We keep hearing the same thing from small rental houses and film schools: they want moving shots from above and from near the floor, and can't pay for a big studio crane and its crew. I'd like us to build a camera crane on a tripod, swung and lifted by hand, with a remote stabilized head that pans, tilts and rolls. Most of their camera packages weigh about 7 kg, but it has to take 10 kg. The camera base has two 3/8-16 screws, 34 mm apart. With the arm level I want the camera at least 2 m out from the tripod's centre, and the lens should go from 0.4 m off the floor to 2 m.

Pan has to turn without end. Tilt should go from 60 degrees up to straight down, roll 75 degrees each way, all at 180 degrees a second. It runs on a 24 V battery, 120 W on average, of which the camera may take 90 W. It works outdoors, in rain and from -20 to 50 °C. The arm must hold fast while people load it, with up to 300 N m out of balance. Whoever stands at the back needs a way to kill the motors without killing the camera. The head has to come off without tools. Nobody should have to lift more than 15 kg at once, and the arm must come apart into lengths of 1.25 m or less for the van. Crews trim with ordinary weight plates, 25 mm bore.

Plan on 60 a year. Parts and labour should stay under 12,000 euros a set. We're a machine shop that also welds, two people do the assembly, and there's no money for moulding tools, so keep one-off tooling small.

The designer's answer:

**What hangs on the end**

The camera weighs up to 10 kg. I allow 8.5 kg for the head and 6 kg for the bracket that carries it, so 24.5 kg, or 240 N, hangs from the arm's tip. Three cases size the crane: this load at the arm's lowest and highest angles, 300 N m out of balance during loading, and a 200 N knock on the front of the lens.

**A 1.7 m boom and a short tail**

The boom measures 1700 mm from its pivot to the nose pivot, and the head hangs 500 mm further forward, which gives 2.2 m of reach. Weights sit 830 mm behind the pivot. A longer tail would need less iron but sweep more floor where the operator walks; at 600 mm, the 40 kg m on the nose side would need about 67 kg. Four cast-iron discs of 12 kg roughly balance a 7 kg camera. Each further kilogram of camera needs 1700/830, about 2 kg, of small plates. The stainless bar, 25 mm thick in its tube and 24.5 mm outside it, has 182 mm free outside each collar, for the operator's hands and for those plates, which go on inside the collar.

The boom is a rounded triangular tube with a 2.5 mm wall. A welded lattice would be lighter, but costs dozens of joints a set. One 6063 extrusion, about 154 m of it a year, serves all three sections. Under 240 N at 1.7 m the plain tube bends about 2.3 mm. Laser-cut flanges are welded on, and three M8 bolts close each joint.

**Keeping the nose level**

A motor at the nose would need power and a brake, and would add weight where it counts double. A wire beside the boom forms a parallelogram instead. The head always pulls the same way, so a rigid second arm isn't needed. The wire's lever is shortest with the boom at its lowest, 28 degrees down: 59 mm. Head, camera and bracket make about 105 N m about the nose pivot, so the wire pulls 105/0.059 = 1.8 kN. The 5 mm stainless rope breaks at 20 kN.

**Holding the boom while it is loaded**

Lifting off a 10 kg camera alone leaves 10 × 9.81 × 1.7 = 167 N m. A slotted stainless plate turns with the boom between two phenolic linings at 120 mm radius, and a hand lever clamps them. I estimate 260 N m with 100 N on the lever, still to be tested. Friction alone isn't enough for loading, so a 10 mm plunger pins the plate at 15 down, level, 15 up or 30 up. At 75 mm radius, 300 N m puts 4 kN on it, or 51 MPa in shear. Polyurethane buffers meet the upright 4 degrees before the hard stops.

**Three feet under a moving load**

The feet stand 652 mm from the swing axis, so the tripod tips when the centre of mass lies 326 mm out. Balanced, it lies about 0.12 m out: the head's 10.8 kg m over some 90 kg. With all four discs on and no head it reaches the tipping line, so discs and head go on in turn, and come off in reverse.

At that limit the swing bearing sees about 290 N m, but 300 N m out of balance on top of the 105 N m at the nose makes 405 N m. Two 6205 bearings, 55 mm apart, would take 7.4 kN each from that, close to their static rating of 7.8 kN. I choose two sealed 6305, 53 mm apart: 405/0.053 = 7.6 kN each, against a rating near 11 kN. A phenolic pad on a drum brakes the swing.

**Three axes through one point**

Pan, roll and tilt meet near the camera's centre of mass, so the motors only accelerate the load and don't hold it up. Posts that slide in their clamps, a cross slide of 24 mm and a dovetail of 60 mm bring the camera there. The fork stands 12 mm off the roll axis to offset the tilt drive's weight.

A cradle held on one side would be simpler, but 98 N would act 185 mm from the fork's one tube and twist it with 18 N m. I hold it on both sides. The pin opposite the drive floats 2.5 mm each way in a self-aligning bearing, so the tilt drive alone locates the cradle.

**Motors without gears**

Small geared motors would be cheaper, but their friction and backlash pass the boom's shake on to the picture. Frameless torque motors drive each axis directly: 4 N m rated and 10 peak for pan, 3 and 8 for roll and tilt. Tilt's 3 N m holds a 10 kg camera 31 mm off balance, at the price of 3.75² × 2.4 = 34 W of heat, so balancing matters. At 180 degrees a second the pan motor generates about 3 V, and its rated current needs 4 × 2.4 = 9.6 V more, well within 24 V.

All three drives use the same hollow 7075 shaft, preloaded angular-contact bearing pair, nut, encoder and board: 180 of each a year. The drives have no brakes. Plungers lock roll and tilt for transport, and pins in rubber sleeves limit them. The 200 N knock, 283 mm out, puts 200 × 283/42 = 1.35 kN on tilt's 6 mm pin, or 48 MPa in shear.

**Casting the arm, welding the fork**

The curved arm between pan and roll could be carbon fibre, which is lighter. That means lay-up moulds and long hand work, and the price aim rules it out. Milling it from solid starts with a block of 490 × 440 × 150 mm, 87 kg. I choose an investment casting in A356 with 2.4 mm walls, left open behind, and weld on a rolled 1 mm back to close the box. The roll drive's seat is milled after welding, when the metal has finished moving.

The fork is 35 mm square tube with a 2 mm wall, mitred over 2 mm plates and welded. Its machined ends are bonded in afterwards on one mandrel, which keeps the tilt axis straight. Most other pieces are turned, milled or laser-cut in 6061. The controller's case is sintered nylon, which needs no tool.

**Releasing the head, keeping the rain out**

A hinged V-ring clamps the pan drum to an adapter that stays on the crane. One lever frees it; four bolts would need a key and a third hand. A lid with an O-ring keeps the drum shut when the head is off. Below, a gutter and dam in the turning ring drain rain to the rear.

**Leads and the stop button**

Power, control and video run inside the boom to a box behind the drum. A slip ring takes them through the endless pan, and hollow shafts through roll and tilt. The emergency button on the boom's tail is in series with a switch on the head. Either one cuts the motor supply only; logic and camera are fed ahead of it.

**Building and mending**

The tripod comes first, then the swing bearing, fulcrum, pinned boom and nose. The head is built on the bench, one drive at a time, with the looms drawn through as its pieces join. A rubber cap behind the roll drive and a screwed cover over the tilt drive give access to their boards.

**Against the brief**

- Payload 10 kg: the wire holds, at 1.8 of 20 kN. The strength of boom, arm and fork isn't shown and has to be worked out; the whole crane needs a load test.
- Reach: met, 2.2 m with the boom level.
- Lens height: met, 0.34 to 2.26 m before the buffers touch.
- Angles: met. Pan is endless, tilt 70 up and 150 down, roll 90 each way.
- 180 degrees a second: the voltage allows it; to be tested with a 10 kg camera.
- 300 N m while loading: missed by the tripod, which can tip before that, so the loading order has to keep the imbalance lower, and one slip can tip the crane onto someone. The pin holds; welds and plate need a proof load. Before release the tripod needs wider-set feet, with the legs still clear of the swinging discs, and ballast low down in pieces under 15 kg, to be worked out for 300 N m either way on top of the 105 N m at the nose. That costs floor room and weight. The swing bearings are sized for this load.
- Motor stop with the camera live: provided; to be tested.
- Release without tools: met. The clamp and plugs open by hand. Two discs must come off first, and set screws in their collars would need a hex key, so M6 thumb screws hold them. The collars are 28 mm wide, which keeps the screws' heads 14 − 10.8 = 3.2 mm off the discs; their hold on the discs is to be tested.
- Lifts under 15 kg: a disc is 12 kg and the head about 8.5 kg. Tripod, fulcrum and middle boom section together come to about 20 kg, so the four screws of the fulcrum's base are undone for carrying: about 10.3 kg stays with the legs and 9.3 kg with the boom; the pieces are to be weighed.
- Lengths under 1.25 m: met, 1.10 m with the nose platform unscrewed.
- Camera screws: met, two 3/8-16 at 22 + 12 = 34 mm. 25 mm plates: met. They would bind on a 25 mm bar, so it is turned down to 24.5 mm outside its tube, which leaves 25 − 24.5 = 0.5 mm.
- 24 V: met, motors, boards and camera run on it, and a converter makes the lens motors' 12 V. 120 W average: to be tested, since a badly balanced camera can use up the 30 W left for the head; how far off balance it may sit has to be worked out.
- Rain, -20 to 50 °C: to be tested.
- 12,000 euros and small tooling: not costed; quotes and the two assemblers' hours for 60 a year are needed before release. The tooling is an extrusion die, a pattern for the discs and a wax die for the arm, unless its patterns are printed. The cast arm, welded fork, single extrusion and shared drives serve it.

The model doesn't have the change to the tripod yet: it still has the closer-set feet without ballast.

Weak spots I accept: the aluminium head costs extra counterweight. Floor leads wind up if the crane keeps swinging one way. One stays open: at the lowest stop the axes meet 187 mm above the floor, but the modelled lens reaches 283 mm and would strike it when pointed down. Before release that stop has to be raised to 23 degrees down, which leaves the axes at 321 mm, and its buffer set to touch only 1 degree earlier, where the level lens is at the 0.4 m asked for.

design.py (build123d, millimetres) builds the pieces and their assembly, and ends with product, the parts list, where each made piece names the folder of its shop programs. Its other words: bodies: what moves as one, the first standing still; joins: how the copies of a body hold; joints: a tree, each at 0 in the pose drawn; holds_by: the pair that keeps a setting, or hand, or load; stops: copies that meet at the end of a range; loops: pins that close a linkage; cables: drawn only; order: each copy with the way it comes from, and how far; show: about six seconds of the product at work; bends: pressed aside as the other moves; yearly: how many are made in a year; spec: the ratings, loads, sizes and flows of such a product; drives: what moves each axis; tools: tool points with their payload; tolerances: datums, sizes and fits that matter, by piece. Part 1 of 4:

FILE: design.py
"""Camera crane with a three-axis stabilized head: tripod, fulcrum, triangular boom, levelled nose, and pan, roll and tilt direct drives."""

import functools
import math

from build123d import *


# ---- Axes and pose
PIVOT_Z = 1355  # boom pivot over the floor
BOOM_LENGTH = 1700  # boom pivot to nose pivot
BOOM_UP, BOOM_LOWEST, BOOM_HIGHEST = 15.5, -28, 50  # at its lowest the camera skims the floor
NOSE_REACH, HEAD_DROP = 500, 370  # nose pivot to the point where pan, roll and tilt meet
PAN, TILT = -5, 24  # tilt counts downward
TILT_UP, TILT_DOWN, ROLL_RANGE, OVERRUN = 70, 150, 90, 3  # the stops lie OVERRUN past the ranges

# ---- Threads: pitch, clearance hole
PITCH = {2.5: 0.45, 3: 0.5, 4: 0.7, 5: 0.8, 6: 1, 8: 1.25, 10: 1.5}
CLEAR = {2.5: 2.9, 3: 3.4, 4: 4.5, 5: 5.5, 6: 6.6, 8: 9, 10: 11}
BOND, PRESS = 0.1, 0.02  # on the diameter: play of a bonded or clamped seat, interference of a bearing or dowel

# ---- Tripod
TRIPOD_TURN, LEG_SPREAD = 175, 32
HINGE_R, HINGE_Z = 62, 968
CROWN_D, CROWN_TOP, CROWN_PLATE, CROWN_HEIGHT, LUG_WIDTH = 160, 1034, 28, 84, 50
TONGUE, TONGUE_R, LEG_SHOULDER, LEG_START = 20, 14, 28, 34
UPPER_D, LOWER_D, LEG_WALL, UPPER_LENGTH, LOWER_LENGTH = 40, 35, 2, 800, 600
FOOT_R = 24
LEG_LENGTH = (HINGE_Z - FOOT_R) / math.cos(math.radians(LEG_SPREAD))
COLLAR_D, COLLAR_ABOVE, COLLAR_BELOW, COLLAR_EAR = 52, 30, 22, 33
COLLAR_PIN = (-38, 0, 16)  # strut screw, from the end of the upper tube
COLUMN_D, COLUMN_LENGTH, COLUMN_SOCKET = 32, 700, 40
SPREADER_Z, SPREADER_R, SPREADER_H, STRUT_LUG = 325, 38, 24, 12
STRUT_W, STRUT_T, STRUT_PIN = 17, 6, 8
SET_COLLAR = (50, 16)  # DIN 705: the spreader hub rests on it at full spread

# ---- Swing bearing and fulcrum
SWING_BEARING = (25, 62, 17)  # 6305
SPINDLE_FLANGE_D, SPINDLE_FLANGE_T = 80, 10
HUB_Z, HUB_D, HUB_H, HUB_SPIGOT, HUB_TOP, SWING_LOCK_Z = 1040, 140, 38, 70, 70, 19
SWING_DRUM_R, SWING_DRUM_WALL, SWING_DRUM_H = 48, 7, 32  # the crown's rim inside the hub: with 4 N m on its knob the brake pad holds 50 N m on it
PAD_W, PAD_T, PAD_CUP, PAD_CUP_D, PAD_LIFT = 24, 8, 1.5, 9.5, 0.5  # the pad reaches from the drum's top to PAD_LIFT over the crown
BASE_T, BASE_W, REBATE = 20, 90, 2
BASE_Z = HUB_Z + HUB_H
CHEEK_IN, CHEEK_T, PLATE_T = 82, 16, 6  # uprights and nose ears: inner face, thickness; mast and nose cheeks lie on them
CHEEK_OUT = CHEEK_IN + CHEEK_T
PIVOT_BEARING = (15, 35, 11)  # 6202
WIRE_AT = (58, 98)  # wire pins, behind and above both pivots; the wire pulls up to 1.8 kN with the full payload
WIRE_PIN, WIRE_EYE, WIRE_WASHER = 10, 6, 1.6
BRAKE_R, BRAKE_T, BRAKE_STUD, BRAKE_RIM = 120, 4, 8, 19  # with 100 N on its lever the boom brake holds 260 N m
LINING_D, LINING, LINING_SEAT = 36, 2, 1
STOP_BUSH, STOP_BUSH_HEAD, BRAKE_BOSS = 15, 3, (25, 140)  # boss: diameter and length
INDEX_R, INDEX_PIN, INDEX_THREAD, INDEX_ANGLES = 75, 10, 20, (-15, 0, 15, 30)  # the boom is pinned at one of these while its load is changed; pin and stops bear 300 N m
BOOM_BUFFER, BUFFER_SLEEVE, BUFFER_LEAD = (48, 14), (20, 15), 4  # diameter and length of each; the buffers meet the upright so many degrees before the stops

# ---- Boom
CORNER_R, BOOM_WALL, CORNER_X, CORNER_Z = 14, 2.5, 63, 28
APEX_Z = CORNER_Z - CORNER_X * math.sqrt(3)
TAIL_END, TAIL_JOINT, NOSE_JOINT, NOSE_END = 860, 365, -735, -BOOM_LENGTH - 35
FLANGE_T, FLANGE_REACH, FLANGE_EAR = 8, 27, 11
CROSS_D, CROSS_HALF = 35, 77
CABLE_HOLE_Y, CABLE_HOLE_D = -620, 36
STOP_BUTTON_Z, STOP_BUTTON_D, TAIL_CAP_T = -52, 16, 3
BAR_Y, BAR_Z, BAR_D, BAR_LENGTH, BAR_TUBE, BAR_TUBE_WALL = 830, -15, 25, 700, 160, 4.8
BAR_PLATE_D = 24.5  # the bar outside its tube, where plates of 25 mm bore slide on
DISC_D, DISC_T = 280, 30  # two 12 kg plates a side balance the head and a 7 kg camera; the user's small plates trim other loads

# ---- Nose (from the nose pivot)
EAR_OUTLINE = [(24, 58), (24, -12), (-14, -42), (-48, -32), (-72, 24), (-72, 58)]
CHEEK_OUTLINE = [(80, 110), (-62, 136), (-134, 88), (-102, 20), (16, 28)]
BEAM_Y, BEAM_Z = (-122, -28), (72, 100)
PLATFORM_W, PLATFORM_Y, PLATFORM_Z, RAIL_END, RAIL_W = 140, (-578, -40), (92, 110, 120), -385, 14
PLATFORM_EDGE, MOUNT_T, MOUNT_CORNER, TONGUE_END = 2, 12, 12, -310
KNOB_Y, KNOB_Z, KNOB_STUD = -328, 101, 40
KEYHOLE_D, KEYHOLE_RUN, LATCH_W, LATCH_DEPTH = 15, 15, 13, 6

# ---- Direct drives: z runs from the housing's front face to the back, the output is at -z
FRONT_BEARING, REAR_BEARING, REAR_BEARING_Z = (50, 65, 7), (40, 52, 7), 40  # 71810 and 71808, back to back
OUT_FACE, OUT_D, OUT_PILOT, OUT_BOLT_R = -8, 72, 46, 30.5
ROTOR_BORE, ROTOR_Z, ROTOR_END = 46, 17, 32
SMALL_MOTOR, PAN_MOTOR = (94, 68, 12, 35), (130, 108, 19, 32)  # diameters of stator and rotor, and both ends of the stack
COIL_END = 2.5
CAP_Z, SEAT_Z, CAP_TOP, DRIVE_D, DRIVE_BOLT_R, DRIVE_PILOT = 38, 41, 42.5, 114, 53, 88
NUT_Z, NUT_H, RING_Z, RING_BORE = 47, 6, 53.5, 36
STANDOFF, BOARD_T, BOARD_D, BOARD_HOLE, BOARD_BOLT_R = 18, 1.6, 84, 28, 36
BOARD_Z, BOARD_SCREW_HOLE, BOARD_CORNER = CAP_TOP + STANDOFF, 3.2, 2
DRIVE_PLUGS = {"in": (41, 225), "out": (21, 135), "motor": (37, 315), "encoder": (40, 45)}  # radius and angle of each socket's mouth
SOCKET_PEG, PEG_PITCH = 4.6, 4.7  # Micro-Fit 3.0 socket: from its mouth to its two 3 mm pegs, and between them
HOUSING_R, DISC_FREE_R, OUT_DISC, STOP_RIM_Z = 48.5, 36, 6, -1
STOP_R, STOP_PIN_D, BUFFER_D, LOCK_PIN_D = 42, 6, 10, 5  # stops and locks bear 200 N on the lens's front
BUFFER_BORE = 5.5  # the buffer is stretched over its pin

# ---- Pan drum (on the pan drive's z)
PAN_Z = 369  # over the point where the axes meet
DRUM_R, DRUM_BORE, DRUM_FOOT, DRUM_JOINT, DRUM_TOP = 75, 69.5, 25, 63, 93
CLAMP_FLANGE, CLAMP_LIP, CLAMP_GROOVE_R, CLAMP_R, CLAMP_LUG_R = 4.5, 4.5, 72.3, 80.5, 88  # the flanges' backs slope at 45 degrees
GRIP_R, GRIP_DEPTH, RIB_R, RIB_H, RIB_ANGLES = 4.2, 0.8, 3.5, 2.5, (27, 63)
KEY_R, KEY_D, KEY_LENGTH, KEY_DEPTH = 72.3, 3, 6, 3.5
VENT_ANGLE, VENT_Z, VENT_THREAD = 198, 46, 6
PAN_FLOOR, DAM_TOP = (14, 16), 13.2
FLUTES, FLUTE_R, FLUTE_DEPTH, DRUM_FLAT = 10, 20, 1.5, 73
ADAPTER_PILOT = 40
SLIP_STANDOFF, SLIP_PLATE_T, LID_STANDOFF, PAN_LID_T = 12, 3, 10, 2.5
SLIP_Z = BOARD_Z + BOARD_T + SLIP_STANDOFF
BOX_W, BOX_H, BOX_Y, BOX_Z, BOX_WALL, BOX_FLOOR = 90, 58, (89, 144), 54, 2, 4
WINDOW_Z, PANEL_T, GASKET, SQUEEZE = 45, 3, 1, 0.15
INLET_SIZE, INLET_STANDOFF = (72, 46), 8
WINDOW, WINDOW_R = (18, 15), 3.5  # passes a Micro-Fit 2x4 plug beside a loom
IMU_SIZE = (22, 30, 10)

# ---- Curved arm (from the point where the axes meet; y is backward)
ARM_TOP, ARM_UNDER, ARM_FRONT, ARM_BACK = 376, 338, 359.5, 414
ARM_INNER_R, ARM_OUTER_R, ARM_TAPER, ARM_EDGE = 275, 364, 2, 5
ARM_WALL, SKIN, ARM_PAD, ARM_SEAT_PAD, ARM_SPINE = 2.4, 1, 5, 8.5, 6
ROLL_SEAT = 360
RING_CUP_R = 41.5
ARM_BACK_HOLE = 2 * RING_CUP_R + 1
SERVICE_HOLE, ARM_DRAIN_Y = 90, 390

# ---- Roll fork
FORK, FORK_WALL, FORK_EDGE = 35, 2, 3
MITRE_T = 2  # plate in each corner
FORK_NEAR, FORK_FAR = -150.5, 185.5  # centre lines of the side tubes, from the cradle's middle
FORK_SHIFT = -12  # of the cradle's middle from the roll axis, against the weight of the tilt drive
ROLL_FACE = ROLL_SEAT - SEAT_Z + OUT_FACE
FORK_BACK = ROLL_FACE - OUT_DISC - FORK / 2
IDLER_SHOULDER, IDLER_EDGE, CAN_SHOULDER, SPIGOT, SPIGOT_BORE = 20, 2, 62, 25, 25
TILT_SEAT = FORK_FAR - FORK / 2
TILT_FACE = TILT_SEAT - SEAT_Z + OUT_FACE
IDLER_BEARING, IDLER_FLOAT = (10, 30, 14), 2.5  # 2200, self-aligning; the pin floats so far each way

# ---- Cradle (from its middle on the tilt axis, camera level)
POST_X, POST_Y, POST_D, POST_WALL, POST_Z = 88, 32, 16, 1.5, (-100, 152)
CLAMP_HALF, CLAMP_H, CLAMP_BACK, CLAMP_SCREW_Y, SLIT = 12, 32, 64, 58, 1.5
POST_COLLAR, POST_COLLARS = (26, 12), ((-1, 40), (-1, 117), (1, 102))  # diameter and height; side and place of each
IDLER_FACE = -POST_X - CLAMP_HALF - 2
BAR_SIDES, BAR_LEVELS, BAR_END = (18, 46), (-100, -86), 108
DOVETAIL_W, DOVETAIL_H, DOVETAIL_ANGLE, DOVETAIL_Z, DOVETAIL_TOP = 50, 6, 60, -80, -70
SHOE_W, SHOE_Y, SLIDE_Y = 66, (-22, 45), (-60, 70)
TRAVEL_ACROSS, TRAVEL_ALONG = (-14, 10), (-25, 35)  # of the camera, for balance
CASE_X, CASE_WALL, LID_T, LID_FOAM, LID_GAP = (-110, -40), 2, 1.5, 3, 2
CASE_OUTLINE = [(46, -124), (212, -124), (212, -62), (140, -20), (46, -20)]
CONTROL_SIZE, CONTROL_AT = (110, 60), (-48, 128, -81)
SOCKET_X, SOCKET_Z, SOCKET_PAD = (-98, -83, -68, -53), -113, 6

# ---- Diameters of the head's cables
LOOM, CRADLE_LOOM, MOTOR_LEAD, OUTLET_LEAD, COAX, SIGNAL, THIN = 6, 4.5, 4, 4, 2.5, 2, 1.5
STOP_LEAD_WAVE = (25, 60)  # sway and step of the stop lead's slack in the boom's tail
CASE_INLET_D = 16
TILT_LEADS = 3  # loom and coax pass the tilt grommet so far under and over the axis

# ---- Camera package, the user's equipment
LENS_Z, ROD_X, ROD_Z, ROD_D = 50, 30, -58, 15
CAMERA_W, CAMERA_Y, CAMERA_Z = 104, (-20, 100), (-12, 110)
LENS_GEARS = {"iris": (-98, 53, 12), "zoom": (-148, 53, -9), "focus": (-220, 56, -24)}  # y, ring radius, angle of the motor's gear
MOTOR_GEAR_R = 20

X, Y, Z = Vector(1, 0, 0), Vector(0, 1, 0), Vector(0, 0, 1)
UP, DOWN = (Align.CENTER, Align.CENTER, Align.MIN), (Align.CENTER, Align.CENTER, Align.MAX)


# ================================================================ features


def at(x, y, z, out=Z):
    """A place on a face, with its z pointing out of the face."""
    return Plane((x, y, z), z_dir=out).location


def polar(r, angle):
    return r * math.cos(math.radians(angle)), r * math.sin(math.radians(angle))


def circle_of(r, angles, z, out=Z):
    return [at(*polar(r, a), z, out) for a in angles]


def radial(r, angles, z):
    return [at(*polar(r, a), z, (*polar(1, a), 0)) for a in angles]


def sunk(places, depth):
    return [p * Pos(0, 0, -depth) for p in places]


def reverse(places, depth):
    """The same holes, seen from the face that lies depth behind."""
    return [p * Pos(0, 0, -depth) * Rot(180, 0, 0) for p in places]


def moved(frame, places):
    return [frame * p for p in places]


def half_section(points):
    """The sketch of a turned piece, from (radius, z) corners."""
    with BuildSketch(Plane.XZ) as sketch:
        Polygon(*points, align=None)
    return sketch.sketch


def block(xs, ys, zs, mode=Mode.ADD):
    with Locations((sum(xs) / 2, sum(ys) / 2, sum(zs) / 2)):
        Box(abs(xs[1] - xs[0]), abs(ys[1] - ys[0]), abs(zs[1] - zs[0]), mode=mode)


def boss(places, d, height):
    with Locations(*places):
        Cylinder(d / 2, height, align=UP)


def drill(places, d, depth, lead_in=0):
    with Locations(*places):
        Cylinder(d / 2, depth, align=DOWN, mode=Mode.SUBTRACT)
        if lead_in:
            Cone(d / 2, d / 2 + lead_in, lead_in, align=DOWN, mode=Mode.SUBTRACT)


def tap(places, m, depth):
    """A blind thread, with its core hole two pitches deeper."""
    drill(places, m, depth)
    drill(places, round(m - PITCH[m], 1), depth + 2 * PITCH[m])


def bearing_seat(place, bearing):
    drill([place], bearing[1] - PRESS, bearing[2], lead_in=0.5)


def countersink(places, m, depth):
    drill(places, CLEAR[m], depth, lead_in=(2.24 * m - CLEAR[m]) / 2)


def inside_corners(sketch):
    """The corners of a sketch that a cutter leaves round."""
    face = sketch.faces()[0]
    return [v for v in face.vertices() if sum(face.is_inside(Vector(v) + Vector(*polar(0.2, a))) for a in range(5, 360, 30)) > 6]


# ================================================================ hole patterns, each at the face that its screws bear on

THIRDS = (0, 120, 240)
LEG_BOLTS = [Rot(0, 0, a) * at(HINGE_R, LUG_WIDTH / 2, HINGE_Z - CROWN_TOP, Y) for a in THIRDS]
COLUMN_SCREW = radial(30, [60], COLUMN_SOCKET / 2 - CROWN_HEIGHT)
COLLAR_SCREWS = [at(COLLAR_EAR, 10, z, Y) for z in (COLLAR_ABOVE / 2, -COLLAR_BELOW / 2)]
SPINDLE_SCREWS = circle_of(30, range(30, 390, 60), 0)
BASE_SCREWS = [at(x, y, BASE_T) for x in (-48, 48) for y in (-28, 28)]
UPRIGHT_SCREWS = [at(CHEEK_OUT, y, BASE_Z + BASE_T / 2 - PIVOT_Z, X) for y in (-28, 28)]
MAST_HOLES = [(31, 0), (0, -65), (0, -119)]
SOCKET_PLATE_SCREWS = [at(CHEEK_IN - 5, y, -PANEL_T, -Z) for y in (-38, 6)]
FEEDS = {"power": (16, 7), "control": (12, 6), "video": (10, 5)}  # socket thread, cable
STOP_FEED, TIE_BORE, TIE_CORD = (10, 4), 14, 2.5  # a tie holds all four together behind the head
FEED_SOCKETS = {name: at(120, y, 0) for name, y in zip(FEEDS, (-38, -16, 3))}
BRAKE_SCREWS = circle_of(14, range(0, 360, 60), CROSS_HALF + BRAKE_T)
BUFFER_MEETS = math.degrees(math.asin((BASE_W + BOOM_BUFFER[0]) / 2 / BRAKE_R))  # from the upright's middle
BUFFER_ANGLES = (BOOM_HIGHEST - BUFFER_LEAD + BUFFER_MEETS - 90, BOOM_LOWEST + BUFFER_LEAD - BUFFER_MEETS - 90)  # the first stands on the brake boss
BUFFER_HOLES = [polar(BRAKE_R, a) for a in BUFFER_ANGLES]
SHOE_GUIDE_Z = -BRAKE_R - BRAKE_RIM - 16
CORNERS = [(CORNER_X, CORNER_Z), (-CORNER_X, CORNER_Z), (0, APEX_Z)]
FLANGE_HOLES = [(x + polar(FLANGE_REACH, a)[0], z + polar(FLANGE_REACH, a)[1]) for (x, z), a in zip(CORNERS, (30, 150, 270))]
EAR_HOLES, BEAM_HOLES, TIE_HOLE = [(8, 45), (-58, 45)], [(-108, 88), (-42, 88)], (-92, 57)
PLATFORM_SCREWS = [at(x, y, PLATFORM_Z[2]) for x in (-48, 48) for y in (-108, -56)]
MOUNT_SCREWS = [at(x, y - NOSE_REACH, PLATFORM_Z[2]) for x in (-54, 54) for y in (-58, 58)]
ADAPTER_SCREWS = circle_of(50, range(0, 360, 60), DRUM_TOP - 3, -Z)
OUT_ANGLES = (60, 120, 240, 300)
OUT_HOLES, OUT_DOWEL = circle_of(OUT_BOLT_R, OUT_ANGLES, OUT_FACE, -Z), circle_of(OUT_BOLT_R, [0], OUT_FACE, -Z)
DRIVE_SCREWS = circle_of(DRIVE_BOLT_R, range(15, 375, 60), CAP_Z - 4, -Z)
CAP_SCREWS = circle_of(DRIVE_BOLT_R, (45, 225), SEAT_Z)
STOP_PIN, LOCK_HOLE = circle_of(STOP_R, [270], 0, -Z), circle_of(STOP_R, [90], 0, -Z)
BOARD_POSTS = circle_of(BOARD_BOLT_R, range(0, 360, 90), CAP_TOP)
READER_TURN = Rot(0, 0, DRIVE_PLUGS["encoder"][1])
DRIVE_BOARD_HOLES = [polar(BOARD_BOLT_R, a - DRIVE_PLUGS["encoder"][1]) for a in range(0, 360, 90)]
READER_HOLES = [READER_TURN * at(35, y, CAP_TOP) for y in (-9, 9)]
PAN_CAP_SCREWS = radial(DRUM_R, range(0, 360, 360 // FLUTES), 38.75)
DRUM_KEY = circle_of(KEY_R, [270], DRUM_JOINT)
DRUM_VENT = radial(DRUM_R - FLUTE_DEPTH, [VENT_ANGLE], VENT_Z)
SLIP_SCREWS = circle_of(17.5, (90, 210, 330), 0)
NECK_HOLES = [at(x, DRUM_FLAT, z, Y) for z in (30.5, 49) for x in (-12.5, 12.5)]
PANEL_HOLES = [(x * (BOX_W / 2 - 4.5), z * (BOX_H / 2 - 4.5)) for x in (-1, 1) for z in (-1, 1)]
PANEL_SOCKETS = {"power": (-24, 12), "control": (-24, -14), "video": (2, -14), "stop": (22, -14), "switch": (22, 6)}
PANEL_SIZES = {name: d for name, (d, _) in {**FEEDS, "stop": STOP_FEED}.items()}
INLET_HOLES = [(x * (INLET_SIZE[0] / 2 - 4), y * (INLET_SIZE[1] / 2 - 4)) for x in (-1, 1) for y in (-1, 1)]
INLET_WINDOW = (0, BOX_Z - WINDOW_Z)
INLET_PLUGS = {"supply": (-28, -7), "control": (-22, 17), "head": (-10, -16), "pan": (10, -16), "switch": (30, -6), "stop": (30, 2), "imu": (21, 17)}
CONTROL_HOLES = [(x * (CONTROL_SIZE[0] / 2 - 4), y * (CONTROL_SIZE[1] / 2 - 4)) for x in (-1, 1) for y in (-1, 1)]
CONTROL_PLUGS = {"in": (36, 22), "imu": (17, 24), "lamp": (2, 24), "iris": (-18, -23), "zoom": (0, -23), "focus": (18, -23), "camera": (36, -23)}
IMU_HOLES = [at(0, y, 0) for y in (-11.5, 11.5)]
LID_HOLES = [(52, -26), (138, -26), (206, -65), (206, -118), (130, -118), (52, -100)]
CASE_SCREWS = [at(x, BAR_SIDES[0], sum(BAR_LEVELS) / 2, -Y) for x in (-68, -50)]
SHOE_SCREWS = [at(x, POST_Y, BAR_LEVELS[0], -Z) for x in (-18, 18)]
CAMERA_SCREWS = [at(0, y, DOVETAIL_Z + 6, -Z) for y in (-12, 22)]

# ================================================================ frames

tripod_at = Rot(0, 0, TRIPOD_TURN)
crown_at = tripod_at * Pos(0, 0, CROWN_TOP)
legs_at = [tripod_at * Rot(0, 0, a) * Pos(HINGE_R, 0, HINGE_Z) * Rot(0, -LEG_SPREAD, 0) for a in THIRDS]
COLLAR = Pos(0, 0, -LEG_START - UPPER_LENGTH)
STRUT_FOOT = (Pos(HINGE_R, 0, HINGE_Z) * Rot(0, -LEG_SPREAD, 0) * COLLAR * Pos(COLLAR_PIN)).position
STRUT_RUN = STRUT_FOOT - Vector(SPREADER_R, 0, SPREADER_Z)
struts_at = [tripod_at * Rot(0, 0, a) * Plane((SPREADER_R, STRUT_LUG / 2, SPREADER_Z), STRUT_RUN, Y).location for a in THIRDS]
pivot_at = Pos(0, 0, PIVOT_Z)
boom_at = pivot_at * Rot(-BOOM_UP, 0, 0)
nose_at = Pos((boom_at * Pos(0, -BOOM_LENGTH, 0)).position)
wire_at = pivot_at * Pos(-CHEEK_OUT - PLATE_T - WIRE_WASHER - WIRE_EYE / 2, *WIRE_AT) * Rot(90 - BOOM_UP, 0, 0)
centre_at = nose_at * Pos(0, -NOSE_REACH, -HEAD_DROP)
drum_at = centre_at * Pos(0, 0, PAN_Z)
head_at = centre_at * Rot(0, 0, PAN)
fork_at = head_at * Pos(FORK_SHIFT, 0, 0)
cradle_at = fork_at * Rot(TILT, 0, 0)
TILT_MIDDLE = (TILT_DOWN - TILT_UP) / 2
ROLL_DRIVE = Plane((0, ROLL_SEAT - SEAT_Z, 0), X, Y).location
TILT_SHAFT = Plane((TILT_SEAT - SEAT_Z, 0, 0), Y, X).location
TILT_DRIVE = TILT_SHAFT * Rot(0, 0, 90 + TILT_MIDDLE)
housings_at = [drum_at, head_at * ROLL_DRIVE, fork_at * TILT_DRIVE]  # pan, roll, tilt
PAN_CAP_TURN = 6 * 360 / FLUTES
caps_at = [drum_at * Rot(0, 0, PAN_CAP_TURN), *housings_at[1:]]
shafts_at = [head_at * Pos(0, 0, PAN_Z), head_at * ROLL_DRIVE, cradle_at * TILT_SHAFT]
ACROSS = Plane((0, 0, 0), Y, X).location  # lays a turned piece along x
TURNED = Rot(0, 0, 180)
INLET_BOARD = Plane((0, BOX_Y[0] + BOX_FLOOR + INLET_STANDOFF, BOX_Z), X, Y).location
BASE_IMU = Pos(-53, 0, CAP_TOP)
PANEL = Plane((0, BOX_Y[1] + GASKET - SQUEEZE, BOX_Z), -X, Y).location
CRADLE_IMU = Plane((58, POST_Y, BAR_LEVELS[0]), Y, -Z).location
CONTROL_BOARD = Plane(CONTROL_AT, -Y, -X).location


# ================================================================ tripod


SOCKET_R = (COLUMN_D + BOND) / 2
CROWN_SECTION = [(0, -SPINDLE_FLANGE_T), (SPINDLE_FLANGE_D / 2, -SPINDLE_FLANGE_T), (SPINDLE_FLANGE_D / 2, -0.5), (SWING_DRUM_R - SWING_DRUM_WALL, 0.5),
                 (SWING_DRUM_R - SWING_DRUM_WALL, SWING_DRUM_H), (SWING_DRUM_R - 0.5, SWING_DRUM_H), (SWING_DRUM_R, SWING_DRUM_H - 0.5), (SWING_DRUM_R, 0), (CROWN_D / 2 - 1, 0), (CROWN_D / 2, -1), (CROWN_D / 2, -CROWN_HEIGHT),
                 (SOCKET_R + 0.5, -CROWN_HEIGHT), (SOCKET_R, 0.5 - CROWN_HEIGHT), (SOCKET_R, COLUMN_SOCKET - CROWN_HEIGHT), (0, COLUMN_SOCKET - CROWN_HEIGHT)]


def make_crown():
    with BuildPart() as crown:
        revolve(half_section(CROWN_SECTION), Axis.Z)
        with BuildSketch(mode=Mode.PRIVATE) as lugs:
            with PolarLocations(CROWN_D / 2, 3):
                Rectangle(CROWN_D, LUG_WIDTH)
            fillet(inside_corners(lugs.sketch_local), 8)
        with BuildSketch(Plane.XY.offset(-CROWN_HEIGHT)):
            Circle(CROWN_D / 2 + 5)
            add(lugs.sketch, mode=Mode.SUBTRACT)
            with PolarLocations(HINGE_R + 4, 3):
                SlotCenterToCenter(40, TONGUE + 0.2)
        extrude(amount=CROWN_HEIGHT - CROWN_PLATE, mode=Mode.SUBTRACT)
        tap(sunk(SPINDLE_SCREWS, SPINDLE_FLANGE_T), 6, 12)
        drill(LEG_BOLTS, 8.2, LUG_WIDTH / 2)
        drill(reverse(LEG_BOLTS, LUG_WIDTH), 8, LUG_WIDTH / 2)
        drill(sunk(COLUMN_SCREW, -3), 8, 19)
    return crown.part


PLUG_R = UPPER_D / 2 - LEG_WALL - BOND / 2
LEG_END_SECTION = [(0, TONGUE_R), (UPPER_D / 2, TONGUE_R), (UPPER_D / 2, -LEG_START), (PLUG_R, -LEG_START), (PLUG_R, -LEG_START - 39), (PLUG_R - 1, -LEG_START - 40), (0, -LEG_START - 40)]


def make_leg_end():
    with BuildPart() as end:
        revolve(half_section(LEG_END_SECTION), Axis.Z)
        with BuildSketch(Plane.XZ):
            with Locations((0, -LEG_SHOULDER)):
                Rectangle(2 * UPPER_D, 2 * UPPER_D, align=(Align.CENTER, Align.MIN))
            with Locations((0, -LEG_SHOULDER / 2 - TONGUE_R / 2)):
                SlotCenterToCenter(LEG_SHOULDER + TONGUE_R, 2 * TONGUE_R, rotation=90, mode=Mode.SUBTRACT)
        extrude(amount=UPPER_D, both=True, mode=Mode.SUBTRACT)
        for side in (-1, 1):
            block((-UPPER_D, UPPER_D), (side * TONGUE / 2, side * UPPER_D), (-LEG_SHOULDER, UPPER_D), Mode.SUBTRACT)
        drill([at(0, TONGUE / 2, 0, Y)], 8.2, TONGUE)
    return end.part


def tube(d, wall, length):
    with BuildPart() as piece:
        with BuildSketch():
            Circle(d / 2)
            Circle(d / 2 - wall, mode=Mode.SUBTRACT)
        extrude(amount=length)
    return piece.part


def make_upper_leg():
    return tube(UPPER_D, LEG_WALL, UPPER_LENGTH)


def make_lower_leg():
    return tube(LOWER_D, LEG_WALL, LOWER_LENGTH)


def make_centre_column():
    return tube(COLUMN_D, LEG_WALL, COLUMN_LENGTH)


def make_leg_collar():
    """Slit collar: one screw grips the upper tube, the other sets the leg's length."""
    with BuildPart() as collar:
        with BuildSketch(Plane.XY.offset(-COLLAR_BELOW)) as plan:
            Circle(COLLAR_D / 2)
            Rectangle(COLLAR_EAR + 7, 20, align=(Align.MIN, Align.CENTER))
            Rectangle(8 - COLLAR_PIN[0], STRUT_LUG, align=(Align.MAX, Align.CENTER))
            fillet(inside_corners(plan.sketch_local), 6.5)
        extrude(amount=COLLAR_BELOW + COLLAR_ABOVE)
        drill([at(0, 0, COLLAR_ABOVE)], UPPER_D, COLLAR_ABOVE, lead_in=0.5)
        drill([at(0, 0, -COLLAR_BELOW, -Z)], LOWER_D, COLLAR_BELOW, lead_in=0.5)
        drill(COLLAR_SCREWS, CLEAR[6], 10)
        drill(COLLAR_SCREWS, 6, 20)
        drill([at(COLLAR_PIN[0], STRUT_LUG / 2, COLLAR_PIN[2], Y)], 6, STRUT_LUG)
        block((0, COLLAR_D), (-SLIT / 2, SLIT / 2), (-COLLAR_BELOW, COLLAR_ABOVE), Mode.SUBTRACT)
    return collar.part


SPREADER_HOLES = [Rot(0, 0, a) * at(SPREADER_R, STRUT_LUG / 2, 0, Y) for a in THIRDS]
SPREADER_LOCK = radial(26, [60], 0)


def make_spreader_hub():
    with BuildPart() as hub:
        with BuildSketch() as plan:
            Circle(26)
            with PolarLocations(SPREADER_R - 8, 3):
                Rectangle(32, STRUT_LUG)
            fillet(inside_corners(plan.sketch_local), 6.5)
        extrude(amount=SPREADER_H / 2, both=True)
        drill([at(0, 0, SPREADER_H / 2)], COLUMN_D + 2 * BOND, SPREADER_H, lead_in=0.5)
        drill(SPREADER_HOLES, 6, STRUT_LUG)
        drill(SPREADER_LOCK, 8, 12)
    return hub.part


def make_spreader_strut():
    with BuildPart() as strut:
        with BuildSketch():
            with Locations((STRUT_RUN.length / 2, 0)):
                SlotCenterToCenter(STRUT_RUN.length, STRUT_W)
            with Locations((0, 0), (STRUT_RUN.length, 0)):
                Circle(STRUT_PIN / 2 + 0.15, mode=Mode.SUBTRACT)
        extrude(amount=STRUT_T)
    return strut.part


# ================================================================ swing bearing and fulcrum

SPINDLE_SEAT = HUB_Z - CROWN_TOP
SPINDLE_NECK = SPINDLE_SEAT + HUB_TOP
SPINDLE_THREAD = (24, 1.5, SPINDLE_NECK + 3, SPINDLE_NECK + 17)  # diameter, pitch, from, to
SPINDLE_SECTION = [(0, -SPINDLE_FLANGE_T), (SPINDLE_FLANGE_D / 2 - 0.52, -SPINDLE_FLANGE_T), (SPINDLE_FLANGE_D / 2 - 0.02, 0.5 - SPINDLE_FLANGE_T), (SPINDLE_FLANGE_D / 2 - 0.02, 0), (17.5, 0), (15.5, 2),
                   (15.5, SPINDLE_SEAT), (12.49, SPINDLE_SEAT), (12.49, SPINDLE_NECK - 1.5), (12, SPINDLE_NECK - 1), (12, SPINDLE_NECK), (10.8, SPINDLE_NECK), (10.8, SPINDLE_THREAD[2]), (12, SPINDLE_THREAD[2]),
                   (12, SPINDLE_THREAD[3] - 1), (11, SPINDLE_THREAD[3]), (0, SPINDLE_THREAD[3])]


def make_swing_spindle():
    with BuildPart() as spindle:
        revolve(half_section(SPINDLE_SECTION), Axis.Z)
        countersink(SPINDLE_SCREWS, 6, SPINDLE_FLANGE_T)
    return spindle.part


def bearing_bore(bearing, z, inward):
    """Corners of a bearing seat from its mouth at z to its shoulder."""
    r, depth = (bearing[1] - PRESS) / 2, bearing[2] * inward
    return [(r + 0.5, z), (r, z + 0.5 * inward), (r, z + depth), (bearing[1] / 2 - 2, z + depth)]


HUB_SECTION = [(HUB_D / 2 - 2, 0), (HUB_D / 2, 2), (HUB_D / 2, 6), (HUB_D / 2 - 3, 6), (HUB_D / 2 - 3, 11), (HUB_D / 2, 11), (HUB_D / 2, HUB_H), (HUB_SPIGOT / 2 - 0.02, HUB_H),
               (HUB_SPIGOT / 2 - 0.02, HUB_TOP - 1), (HUB_SPIGOT / 2 - 1.02, HUB_TOP), *bearing_bore(SWING_BEARING, HUB_TOP, -1), *bearing_bore(SWING_BEARING, 0, 1)[::-1]]
SWING_LOCK = radial(HUB_D / 2, [180], SWING_LOCK_Z)
HUB_GROOVE_DEPTH = CROWN_TOP + SWING_DRUM_H + 1 - HUB_Z


def make_swing_hub():
    with BuildPart() as hub:
        revolve(half_section(HUB_SECTION), Axis.Z)
        tap(moved(Pos(0, 0, HUB_H - BASE_T), BASE_SCREWS), 8, 17)
        with BuildSketch():
            Circle(SWING_DRUM_R + 1)
            with Locations((-SWING_DRUM_R, 0)):
                RectangleRounded(2 * PAD_T + 0.4, PAD_W + 0.2, 4.2)
            Circle(SWING_DRUM_R - SWING_DRUM_WALL - 5, mode=Mode.SUBTRACT)
        extrude(amount=HUB_GROOVE_DEPTH, mode=Mode.SUBTRACT)
        drill(SWING_LOCK, 8, HUB_D / 2 - SWING_DRUM_R)
    return hub.part


def make_swing_brake_pad():
    """Lies in a pocket of the hub, which takes its drag; the knob's tip stands in its cup and presses it on the drum.
    With the knob backed out it stands on the crown, and its cup still faces the tip."""
    with BuildPart() as pad:
        with BuildSketch(Plane.XY.offset(CROWN_TOP + PAD_LIFT - HUB_Z - SWING_LOCK_Z)):
            with Locations((-SWING_DRUM_R, 0)):
                RectangleRounded(2 * PAD_T, PAD_W, 4.5)
            Circle(SWING_DRUM_R, mode=Mode.SUBTRACT)
        extrude(amount=SWING_DRUM_H - PAD_LIFT)
        drill(radial(SWING_DRUM_R + PAD_T, [180], 0), PAD_CUP_D, PAD_CUP)
    return pad.part


SPACER_H = HUB_TOP - 2 * SWING_BEARING[2]
SPACER_SECTION = [(13.1, 0), (15.5, 0), (15.5, SPACER_H), (13.1, SPACER_H), (12.6, SPACER_H - 0.5), (12.6, 0.5)]


def make_swing_spacer():  # between the inner rings
    with BuildPart() as spacer:
        revolve(half_section(SPACER_SECTION), Axis.Z)
    return spacer.part


SWING_NUT_H = 18
SWING_NUT_SECTION = [(12.5, 0), (15.5, 0), (15.5, 2), (26.5, 2), (27.5, 3), (27.5, SWING_NUT_H - 2), (25.5, SWING_NUT_H), (13, SWING_NUT_H), (12, SWING_NUT_H - 1), (12, 0.5)]
SWING_NUT_LOCK = radial(27.5, [90], SWING_NUT_H / 2)


def make_swing_nut():
    with BuildPart() as nut:
        revolve(half_section(SWING_NUT_SECTION), Axis.Z)
        drill(circle_of(20, (0, 180), SWING_NUT_H), 5.2, 7)  # pin spanner
        drill(SWING_NUT_LOCK, 6, 17)
    return nut.part


def make_fulcrum_base():
    with BuildPart() as base:
        Box(2 * (CHEEK_IN + REBATE), BASE_W, BASE_T, align=UP)
        drill([at(0, 0, 0, -Z)], HUB_SPIGOT, BASE_T, lead_in=0.5)
        drill(BASE_SCREWS, CLEAR[8], BASE_T)
        ends = moved(Pos(0, 0, PIVOT_Z - BASE_Z), sunk(UPRIGHT_SCREWS, CHEEK_T - REBATE))
        tap(ends + moved(TURNED, ends), 8, 18)
        tap(sunk(SOCKET_PLATE_SCREWS, PANEL_T), 4, 8)
    return base.part


def upright_plate():
    foot = BASE_Z - PIVOT_Z
    with BuildSketch(Plane.YZ.offset(CHEEK_IN)) as outline:
        Circle(BASE_W / 2)
        Rectangle(BASE_W, -foot, align=(Align.CENTER, Align.MAX))
    extrude(outline.sketch, amount=CHEEK_T)
    block((CHEEK_IN, CHEEK_IN + REBATE), (-BASE_W, BASE_W), (foot, foot + BASE_T), Mode.SUBTRACT)
    bearing_seat(at(CHEEK_IN, 0, 0, -X), PIVOT_BEARING)
    drill([at(CHEEK_IN, 0, 0, -X)], PIVOT_BEARING[1] - 4, CHEEK_T)
    drill(UPRIGHT_SCREWS, CLEAR[8], CHEEK_T)


def make_upright():
    with BuildPart() as upright:
        upright_plate()
        drill([at(CHEEK_OUT, -y, z, X) for y, z in MAST_HOLES], 8, CHEEK_T)
    return upright.part


def make_brake_upright():
    with BuildPart() as upright:
        upright_plate()
        drill([at(CHEEK_IN, 0, -BRAKE_R, -X)], LINING_D + 2 * BOND, LINING_SEAT)
        drill([at(CHEEK_IN, 0, -BRAKE_R, -X)], STOP_BUSH + 0.1, CHEEK_T)
        drill([at(CHEEK_IN, 0, SHOE_GUIDE_Z, -X)], 8, CHEEK_T)
        drill([at(CHEEK_IN, 0, -INDEX_R, -X)], INDEX_THREAD, CHEEK_T)
    return upright.part


def make_mast():
    """Holds the levelling wire; sketched as y, z."""
    with BuildPart() as mast:
        with BuildSketch() as plan:
            Polygon((-20, -134), (20, -134), (46, -10), (WIRE_AT[0] + 16, WIRE_AT[1] + 16), (WIRE_AT[0] - 14, WIRE_AT[1] + 16), (-30, 14), align=None)
            fillet(plan.vertices(), 10)
            Circle(PIVOT_BEARING[1] / 2 - 2, mode=Mode.SUBTRACT)
            with Locations(*MAST_HOLES, WIRE_AT):
                Circle(8.4 / 2, mode=Mode.SUBTRACT)
        extrude(amount=PLATE_T)
    return mast.part


def make_socket_plate():
    """Screwed under the base's far end; the boom's feeds plug into its couplers from above, and battery, desk and monitor from below."""
    with BuildPart() as plate:
        with BuildSketch():
            with Locations((HUB_D / 2 + 1.5, -19)):
                RectangleRounded(64, 66, 4, align=(Align.MIN, Align.CENTER))
        extrude(amount=PANEL_T)
        drill(moved(Pos(0, 0, PANEL_T), SOCKET_PLATE_SCREWS), CLEAR[4], PANEL_T)
        for name, place in FEED_SOCKETS.items():
            drill(sunk([place], -PANEL_T), FEEDS[name][0], PANEL_T)
    return plate.part


# ================================================================ boom


def triangle(inset):
    """The boom's rounded triangle, point down, as x, z."""
    with BuildSketch() as sketch:
        Polygon(*CORNERS, align=None)
        offset(amount=CORNER_R - inset)
    return sketch.sketch


def boom_tube(front, back):
    with BuildSketch(Plane.XZ.offset(-back)) as section:
        add(triangle(0))
        add(triangle(BOOM_WALL), mode=Mode.SUBTRACT)
    extrude(section.sketch, amount=back - front)


TAIL_SPAN, MIDDLE_SPAN, NOSE_SPAN = (TAIL_JOINT + FLANGE_T, TAIL_END), (NOSE_JOINT + FLANGE_T, TAIL_JOINT - FLANGE_T), (NOSE_END, NOSE_JOINT - FLANGE_T)


def make_tail_section():
    with BuildPart() as section:
        boom_tube(*TAIL_SPAN)
        drill([at(CHEEK_IN, BAR_Y, BAR_Z, X)], CROSS_D + 0.2, 2 * CHEEK_IN)
    return section.part


def make_middle_section():
    with BuildPart() as section:
        boom_tube(*MIDDLE_SPAN)
        drill([at(CHEEK_IN, 0, 0, X)], CROSS_D + 0.2, 2 * CHEEK_IN)
        drill([at(CHEEK_IN, *BUFFER_HOLES[0], X)], BRAKE_BOSS[0] + 0.2, 2 * CHEEK_IN)
        drill([at(0, CABLE_HOLE_Y, CORNER_Z + CORNER_R)], CABLE_HOLE_D, BOOM_WALL)
    return section.part


def make_nose_section():
    with BuildPart() as section:
        boom_tube(*NOSE_SPAN)
        drill([at(CHEEK_IN, -BOOM_LENGTH, 0, X)], CROSS_D + 0.2, 2 * CHEEK_IN)
    return section.part


def make_joint_flange():
    with BuildPart() as flange:
        with BuildSketch():
            add(triangle(0))
            for corner, hole in zip(CORNERS, FLANGE_HOLES):
                SlotCenterPoint(corner, hole, 2 * FLANGE_EAR)
            add(triangle(9), mode=Mode.SUBTRACT)
            with Locations(*FLANGE_HOLES):
                Circle(8.5 / 2, mode=Mode.SUBTRACT)
        extrude(amount=FLANGE_T)
    return flange.part


def make_tail_cap():
    """Carries the emergency stop between the operator's handles; its point is cut off to drain the boom."""
    with BuildPart() as cap:
        with BuildSketch():
            add(triangle(1))
            with Locations((0, APEX_Z - 4)):
                Rectangle(4 * CORNER_R, CORNER_R, align=(Align.CENTER, Align.MAX), mode=Mode.SUBTRACT)
        extrude(amount=TAIL_CAP_T)
        drill([at(0, STOP_BUTTON_Z, TAIL_CAP_T)], STOP_BUTTON_D, TAIL_CAP_T)
    return cap.part


def mirrored(corners):
    """A turned section from the corners of its upper half."""
    return corners + [(r, -z) for r, z in corners[::-1]]


PIVOT_TUBE_SECTION = mirrored([(CROSS_D / 2, CROSS_HALF), (9.5, CROSS_HALF), (9.5, CHEEK_IN), (8.125, CHEEK_IN), (7.625, CHEEK_IN - 0.5)])


def make_pivot_tube():
    with BuildPart() as piece:
        revolve(half_section(PIVOT_TUBE_SECTION), Axis.Z)
        tap(sunk(BRAKE_SCREWS, BRAKE_T), 3, 8)
    return piece.part


AXLE_END, AXLE_THREAD = CHEEK_IN + PIVOT_BEARING[2], 21
AXLE_SECTION = mirrored([(7.49, AXLE_END - 1.3), (7, AXLE_END - 0.5), (0, AXLE_END - 0.5)])


def make_axle():  # a little short, so that its end screws clamp both inner rings to the pivot tube
    with BuildPart() as axle:
        revolve(half_section(AXLE_SECTION), Axis.Z)
        tap([at(0, 0, s * (AXLE_END - 0.5), s * Z) for s in (-1, 1)], 10, AXLE_THREAD)
    return axle.part


def make_brake_plate():
    """Its slot runs past the stop bush, and the slot's ends are the boom's stops; the brake boss takes its torque."""
    play, margin = 0.5, 12
    low, high = BOOM_LOWEST - 90, BOOM_HIGHEST - 90
    first, last = BUFFER_ANGLES[1] - margin, BUFFER_ANGLES[0] + margin
    with BuildPart() as plate:
        with BuildSketch() as plan:
            with BuildLine():
                rim = CenterArc((0, 0), BRAKE_R + BRAKE_RIM, first, last - first)
                hub = CenterArc((0, 0), 26, last + 75, first - last + 210)
                Line(rim @ 1, hub @ 0)
                Line(hub @ 1, rim @ 0)
            make_face()
            fillet(plan.vertices().sort_by_distance((0, 0, 0))[-2:], 8)
            short = math.degrees(play / BRAKE_R)
            SlotArc(Edge.make_circle(BRAKE_R, start_angle=low + short, end_angle=high - short), STOP_BUSH + 2 * play, mode=Mode.SUBTRACT)
            Circle(9.6, mode=Mode.SUBTRACT)
            with Locations(*BUFFER_HOLES):
                Circle(10.5 / 2, mode=Mode.SUBTRACT)
            with Locations(*[polar(INDEX_R, a - 90) for a in INDEX_ANGLES]):
                Circle(INDEX_PIN / 2 + 0.3, mode=Mode.SUBTRACT)
        extrude(amount=BRAKE_T)
        countersink(sunk(BRAKE_SCREWS, CROSS_HALF), 3, BRAKE_T)
    return plate.part


def make_brake_boss():  # welded through both walls of the boom
    with BuildPart() as anchor:
        Cylinder(BRAKE_BOSS[0] / 2, BRAKE_BOSS[1], align=DOWN)
        tap([at(0, 0, 0)], 10, AXLE_THREAD)
    return anchor.part


SHOE_FACE, SHOE_T, BUSH_RELIEF = CROSS_HALF - LINING + LINING_SEAT, 20, 6
SHOE_GUIDE = (10, 30)  # shoulder diameter and length


def make_brake_shoe():
    """The brake lever's nut: it floats on a shoulder screw, which keeps it from turning. Its lining is bonded in, and it is relieved to clear the stop bush."""
    face = [at(SHOE_FACE, 0, -BRAKE_R, X)]
    with BuildPart() as shoe:
        with BuildSketch(Plane.YZ.offset(SHOE_FACE)):
            with Locations((0, LINING_D / 2 + 3 - BRAKE_R)):
                RectangleRounded(LINING_D + 6, LINING_D / 2 + 15 - BRAKE_R - SHOE_GUIDE_Z, 8, align=(Align.CENTER, Align.MAX))
        extrude(amount=-SHOE_T)
        drill([at(SHOE_FACE, 0, SHOE_GUIDE_Z, X)], SHOE_GUIDE[0] + 0.4, SHOE_T)
        drill(face, LINING_D + 2 * BOND, LINING_SEAT)
        drill(face, STOP_BUSH + 2, BUSH_RELIEF)
        drill(face, BRAKE_STUD, SHOE_T)
    return shoe.part


def make_weight_tube():
    return tube(CROSS_D, BAR_TUBE_WALL, BAR_TUBE)


BAR_CHAMFER = 2
WEIGHT_BAR_SECTION = mirrored([(BAR_D / 2, BAR_TUBE / 2 - 5), (BAR_PLATE_D / 2, BAR_TUBE / 2 - 5), (BAR_PLATE_D / 2, BAR_LENGTH / 2 - BAR_CHAMFER), (BAR_PLATE_D / 2 - BAR_CHAMFER, BAR_LENGTH / 2), (0, BAR_LENGTH / 2)])


def make_weight_bar():
    """Its ends are the operator's handles."""
    with BuildPart() as bar:
        revolve(half_section(WEIGHT_BAR_SECTION), Axis.Z)
    return bar.part


DISC_BORE = BAR_PLATE_D + 0.5  # 25 mm weight-plate bore
DISC_FACE = [(DISC_D / 2 - 0.3, DISC_T / 2 - 6), (DISC_D / 2 - 6, DISC_T / 2), (DISC_D / 2 - 22, DISC_T / 2), (DISC_D / 2 - 32, DISC_T / 2 - 2), (42, DISC_T / 2 - 2), (32, DISC_T / 2)]
DISC_SECTION = [(DISC_D / 2, 0), *DISC_FACE, (DISC_BORE / 2 + 1, DISC_T / 2), (DISC_BORE / 2, DISC_T / 2 - 1), (DISC_BORE / 2, -DISC_T / 2), *[(r, -z) for r, z in DISC_FACE[::-1]]]


def make_counterweight():
    with BuildPart() as disc:
        revolve(half_section(DISC_SECTION), Axis.Z)
    return disc.part


WEIGHT_COLLAR_H = 28  # keeps the thumb screw's head off the discs
WEIGHT_COLLAR_SECTION = mirrored([(20, WEIGHT_COLLAR_H / 2 - 1), (19, WEIGHT_COLLAR_H / 2), (BAR_PLATE_D / 2 + 0.6, WEIGHT_COLLAR_H / 2), (BAR_PLATE_D / 2 + 0.1, WEIGHT_COLLAR_H / 2 - 0.5)])


def make_weight_collar():
    with BuildPart() as collar:
        revolve(half_section(WEIGHT_COLLAR_SECTION), Axis.Z)
        drill(radial(20, [90], 0), 6, 9)
    return collar.part


# ================================================================ nose


def make_far_ear():
    with BuildPart() as ear:
        with BuildSketch(Plane.YZ.offset(CHEEK_IN)) as plan:
            Polygon(*EAR_OUTLINE, align=None)
            fillet(plan.vertices(), 6)
        extrude(amount=CHEEK_T)
        bearing_seat(at(CHEEK_IN, 0, 0, -X), PIVOT_BEARING)
        drill([at(CHEEK_IN, 0, 0, -X)], PIVOT_BEARING[1] - 4, CHEEK_T)
        drill([at(CHEEK_OUT, y, z, X) for y, z in EAR_HOLES], 8, CHEEK_T)
    return ear.part


def make_near_ear():
    with BuildPart() as ear:
        add(make_far_ear().mirror(Plane.YZ))
    return ear.part


def make_nose_cheek():
    """Sketched as y, z."""
    with BuildPart() as cheek:
        with BuildSketch() as plan:
            Polygon(*CHEEK_OUTLINE, align=None)
            fillet(plan.vertices(), 8)
            with Locations(*EAR_HOLES, *BEAM_HOLES, WIRE_AT):
                Circle(8.5 / 2, mode=Mode.SUBTRACT)
            with Locations(TIE_HOLE):
                Circle(CLEAR[6] / 2, mode=Mode.SUBTRACT)
        extrude(amount=PLATE_T)
    return cheek.part


def make_nose_beam():
    with BuildPart() as beam:
        block((-CHEEK_OUT, CHEEK_OUT), BEAM_Y, BEAM_Z)
        block((-PLATFORM_W / 2 - 0.1, PLATFORM_W / 2 + 0.1), BEAM_Y, (PLATFORM_Z[0], BEAM_Z[1]), Mode.SUBTRACT)
        with BuildSketch(Plane.XY.offset(PLATFORM_Z[0])):
            with Locations((0, sum(BEAM_Y) / 2)):
                RectangleRounded(72, 70, 10)
        extrude(amount=-16, mode=Mode.SUBTRACT)
        drill(sunk(PLATFORM_SCREWS, PLATFORM_Z[2] - PLATFORM_Z[0]), 8, PLATFORM_Z[0] - BEAM_Z[0])
        tap([at(s * CHEEK_OUT, y, z, s * X) for s in (-1, 1) for y, z in BEAM_HOLES], 8, 17)
    return beam.part


TIE_THREAD = 13
TIE_SECTION = mirrored([(6, CHEEK_OUT - 0.5), (5.5, CHEEK_OUT), (0, CHEEK_OUT)])


def make_tie_rod():
    with BuildPart() as rod:
        revolve(half_section(TIE_SECTION), Axis.Z)
        tap([at(0, 0, s * CHEEK_OUT, s * Z) for s in (-1, 1)], 6, TIE_THREAD)
    return rod.part


def nose_plate(back):
    """Plan of platform and mount plate, with the front corners cut off."""
    with BuildSketch() as plan:
        with Locations((0, PLATFORM_Y[0])):
            Rectangle(PLATFORM_W, back - PLATFORM_Y[0], align=(Align.CENTER, Align.MIN))
        chamfer(plan.vertices().group_by(Axis.Y)[0], MOUNT_CORNER)
    return plan.sketch


NOSE_KNOB = at(-PLATFORM_W / 2, KNOB_Y, KNOB_Z, -X)


def make_platform():
    low, middle, top = PLATFORM_Z
    with BuildPart() as platform:
        with BuildSketch(Plane.XY.offset(low)):
            add(nose_plate(PLATFORM_Y[1]))
        extrude(amount=top - low)
        chamfer(platform.edges().group_by(Axis.Z)[-1], PLATFORM_EDGE)
        block((-PLATFORM_W, PLATFORM_W), (PLATFORM_Y[0], RAIL_END), (low, middle), Mode.SUBTRACT)
        with BuildSketch(Plane.XY.offset(low)):
            with Locations((0, BEAM_Y[0] - 6)):
                RectangleRounded(PLATFORM_W - 2 * RAIL_W, 300, 12, align=(Align.CENTER, Align.MAX))
        extrude(amount=middle - low, mode=Mode.SUBTRACT)
        with BuildSketch(Plane.XY.offset(top)):
            with Locations((0, -190), (0, -290)):
                RectangleRounded(76, 80, 14)
            with Locations((0, -84)):
                RectangleRounded(60, 56, 14)
        extrude(amount=low - top, mode=Mode.SUBTRACT)
        with BuildSketch(Plane.XY.offset(top)):  # keyholes
            with Locations(*[(p.position.X, p.position.Y + KEYHOLE_RUN) for p in MOUNT_SCREWS]):
                Circle(KEYHOLE_D / 2)
                SlotCenterPoint((0, -KEYHOLE_RUN / 2), (0, 0), CLEAR[8])
        extrude(amount=middle - top, mode=Mode.SUBTRACT)
        drill(PLATFORM_SCREWS, CLEAR[8], top - low)
        drill([NOSE_KNOB], 8, RAIL_W)
    return platform.part


MOUNT_Z = PLATFORM_Z[1] - MOUNT_T

def make_mount_plate():
    """Hangs by its four screws in the platform's keyholes; the star knob enters the notch in its tongue, and keeps it from sliding back out."""
    tongue = PLATFORM_W - 2 * RAIL_W - 0.4
    middle = MOUNT_Z + MOUNT_T / 2
    with BuildPart() as plate:
        with BuildSketch(Plane.XY.offset(MOUNT_Z)) as plan:
            add(nose_plate(RAIL_END - KEYHOLE_RUN - 9))
            with Locations((0, TONGUE_END)):
                RectangleRounded(tongue, 120, 6, align=(Align.CENTER, Align.MAX))
            fillet(inside_corners(plan.sketch_local), 7)
            with Locations((-tongue / 2, KNOB_Y)):
                RectangleRounded(2 * LATCH_DEPTH, LATCH_W, 2.1, mode=Mode.SUBTRACT)
            with Locations((0, TONGUE_END - 50)):
                RectangleRounded(72, 72, 14, mode=Mode.SUBTRACT)
        extrude(amount=MOUNT_T)
        drill([at(0, -NOSE_REACH, MOUNT_Z, -Z)], ADAPTER_PILOT, MOUNT_T, lead_in=0.5)
        drill(sunk(MOUNT_SCREWS, PLATFORM_Z[2] - PLATFORM_Z[1]), 8, MOUNT_T)
        drill([at(p.position.X, p.position.Y - NOSE_REACH, MOUNT_Z, -Z) for p in ADAPTER_SCREWS], 6, MOUNT_T)
        tap([at(x, PLATFORM_Y[0], middle, -Y) for x in (-42, -14, 14, 42)], 5, 8)  # accessory threads
        tap([at(s * PLATFORM_W / 2, y - NOSE_REACH, middle, s * X) for s in (-1, 1) for y in (-42, -14, 14, 42)], 5, 8)
    return plate.part


# ================================================================ direct drives: pieces that pan, roll and tilt share

SHAFT_THREAD = (REAR_BEARING[0], 1, NUT_Z + 1.5, RING_Z)  # diameter, pitch, from, to
SHAFT_END = RING_Z + 3
SHAFT_SECTION = [(21, OUT_FACE - 2.5), (OUT_PILOT / 2 - 0.5, OUT_FACE - 2.5), (OUT_PILOT / 2 - 0.02, OUT_FACE - 2), (OUT_PILOT / 2 - 0.02, OUT_FACE), (OUT_D / 2 - 0.5, OUT_FACE), (OUT_D / 2 - 0.5, -1),
                 (27, -1), (27, 0), (FRONT_BEARING[0] / 2 - 0.01, 0), (FRONT_BEARING[0] / 2 - 0.01, 7.5), (24.5, 8.5), (24.5, ROTOR_Z), (ROTOR_BORE / 2 - 0.03, ROTOR_Z), (ROTOR_BORE / 2 - 0.03, ROTOR_END),
                 (REAR_BEARING[0] / 2 - 0.01, ROTOR_END + 3), (REAR_BEARING[0] / 2 - 0.01, NUT_Z - 0.5), (19.2, NUT_Z - 0.5), (19.2, SHAFT_THREAD[2]), (REAR_BEARING[0] / 2 - 0.01, SHAFT_THREAD[2]),
                 (REAR_BEARING[0] / 2 - 0.01, RING_Z - 0.7), (19.3, RING_Z), (RING_BORE / 2 - 0.03, RING_Z), (RING_BORE / 2 - 0.03, SHAFT_END - 0.4), (RING_BORE / 2 - 0.43, SHAFT_END),
                 (16.5, SHAFT_END), (16, SHAFT_END - 0.5), (16, ROTOR_END + 1), (20.5, ROTOR_END - 3.5), (20.5, OUT_FACE - 2)]


def make_drive_shaft():
    with BuildPart() as shaft:
        revolve(half_section(SHAFT_SECTION), Axis.Z)
        drill(OUT_HOLES, 5, -1 - OUT_FACE)
        drill(OUT_DOWEL, 4 - PRESS, -1 - OUT_FACE)
    return shaft.part


NUT_SECTION = [(20.4, 0), (21.7, 0), (21.7, 0.6), (24, 0.6), (24, NUT_H), (20.4, NUT_H), (20, NUT_H - 0.4), (20, 0.4)]


def make_preload_nut():
    """Draws the two bearings together, and carries the hanging load of the pan axis."""
    with BuildPart() as nut:
        revolve(half_section(NUT_SECTION), Axis.Z)
        drill(radial(24, range(0, 360, 90), 3.3), 2.6, 2)  # pin spanner
    return nut.part


HOUSING_SECTION = [(HOUSING_R - 1, 0), (HOUSING_R, 1), (HOUSING_R, CAP_Z - 4), (DRIVE_D / 2, CAP_Z - 4), (DRIVE_D / 2, CAP_Z), (SMALL_MOTOR[0] / 2 + 0.5, CAP_Z), (SMALL_MOTOR[0] / 2, CAP_Z - 0.5),
                   (SMALL_MOTOR[0] / 2, SMALL_MOTOR[2]), (46, SMALL_MOTOR[2]), (46, 9.5), (45.5, 9), (FRONT_BEARING[1] / 2 - 2, 9), *bearing_bore(FRONT_BEARING, 0, 1)[::-1]]


def make_drive_housing():
    with BuildPart() as housing:
        revolve(half_section(HOUSING_SECTION), Axis.Z)
        drill(DRIVE_SCREWS, CLEAR[3], 4)
        drill(sunk(CAP_SCREWS, SEAT_Z - CAP_Z), 3, 4)
        drill(STOP_PIN, STOP_PIN_D - PRESS, 9)
        drill(LOCK_HOLE, LOCK_PIN_D + 0.3, 5)
    return housing.part


CAP_BOSS = [(28.5, CAP_TOP), (28.5, NUT_Z), *bearing_bore(REAR_BEARING, NUT_Z, -1), (REAR_BEARING[1] / 2 - 2, CAP_Z)]
CAP_PILOT = SMALL_MOTOR[0] / 2 - 0.03
CAP_SECTION = [(45.5, CAP_Z), (45.5, CAP_Z - 2.5), (CAP_PILOT - 0.4, CAP_Z - 2.5), (CAP_PILOT, CAP_Z - 2.1), (CAP_PILOT, CAP_Z), (DRIVE_D / 2, CAP_Z), (DRIVE_D / 2, SEAT_Z),
               (DRIVE_PILOT / 2 - 0.03, SEAT_Z), (DRIVE_PILOT / 2 - 0.03, CAP_TOP - 0.4), (DRIVE_PILOT / 2 - 0.43, CAP_TOP), *CAP_BOSS]
WINDOW_ANGLES = (135, 225, 315)  # the motor's leads pass the last
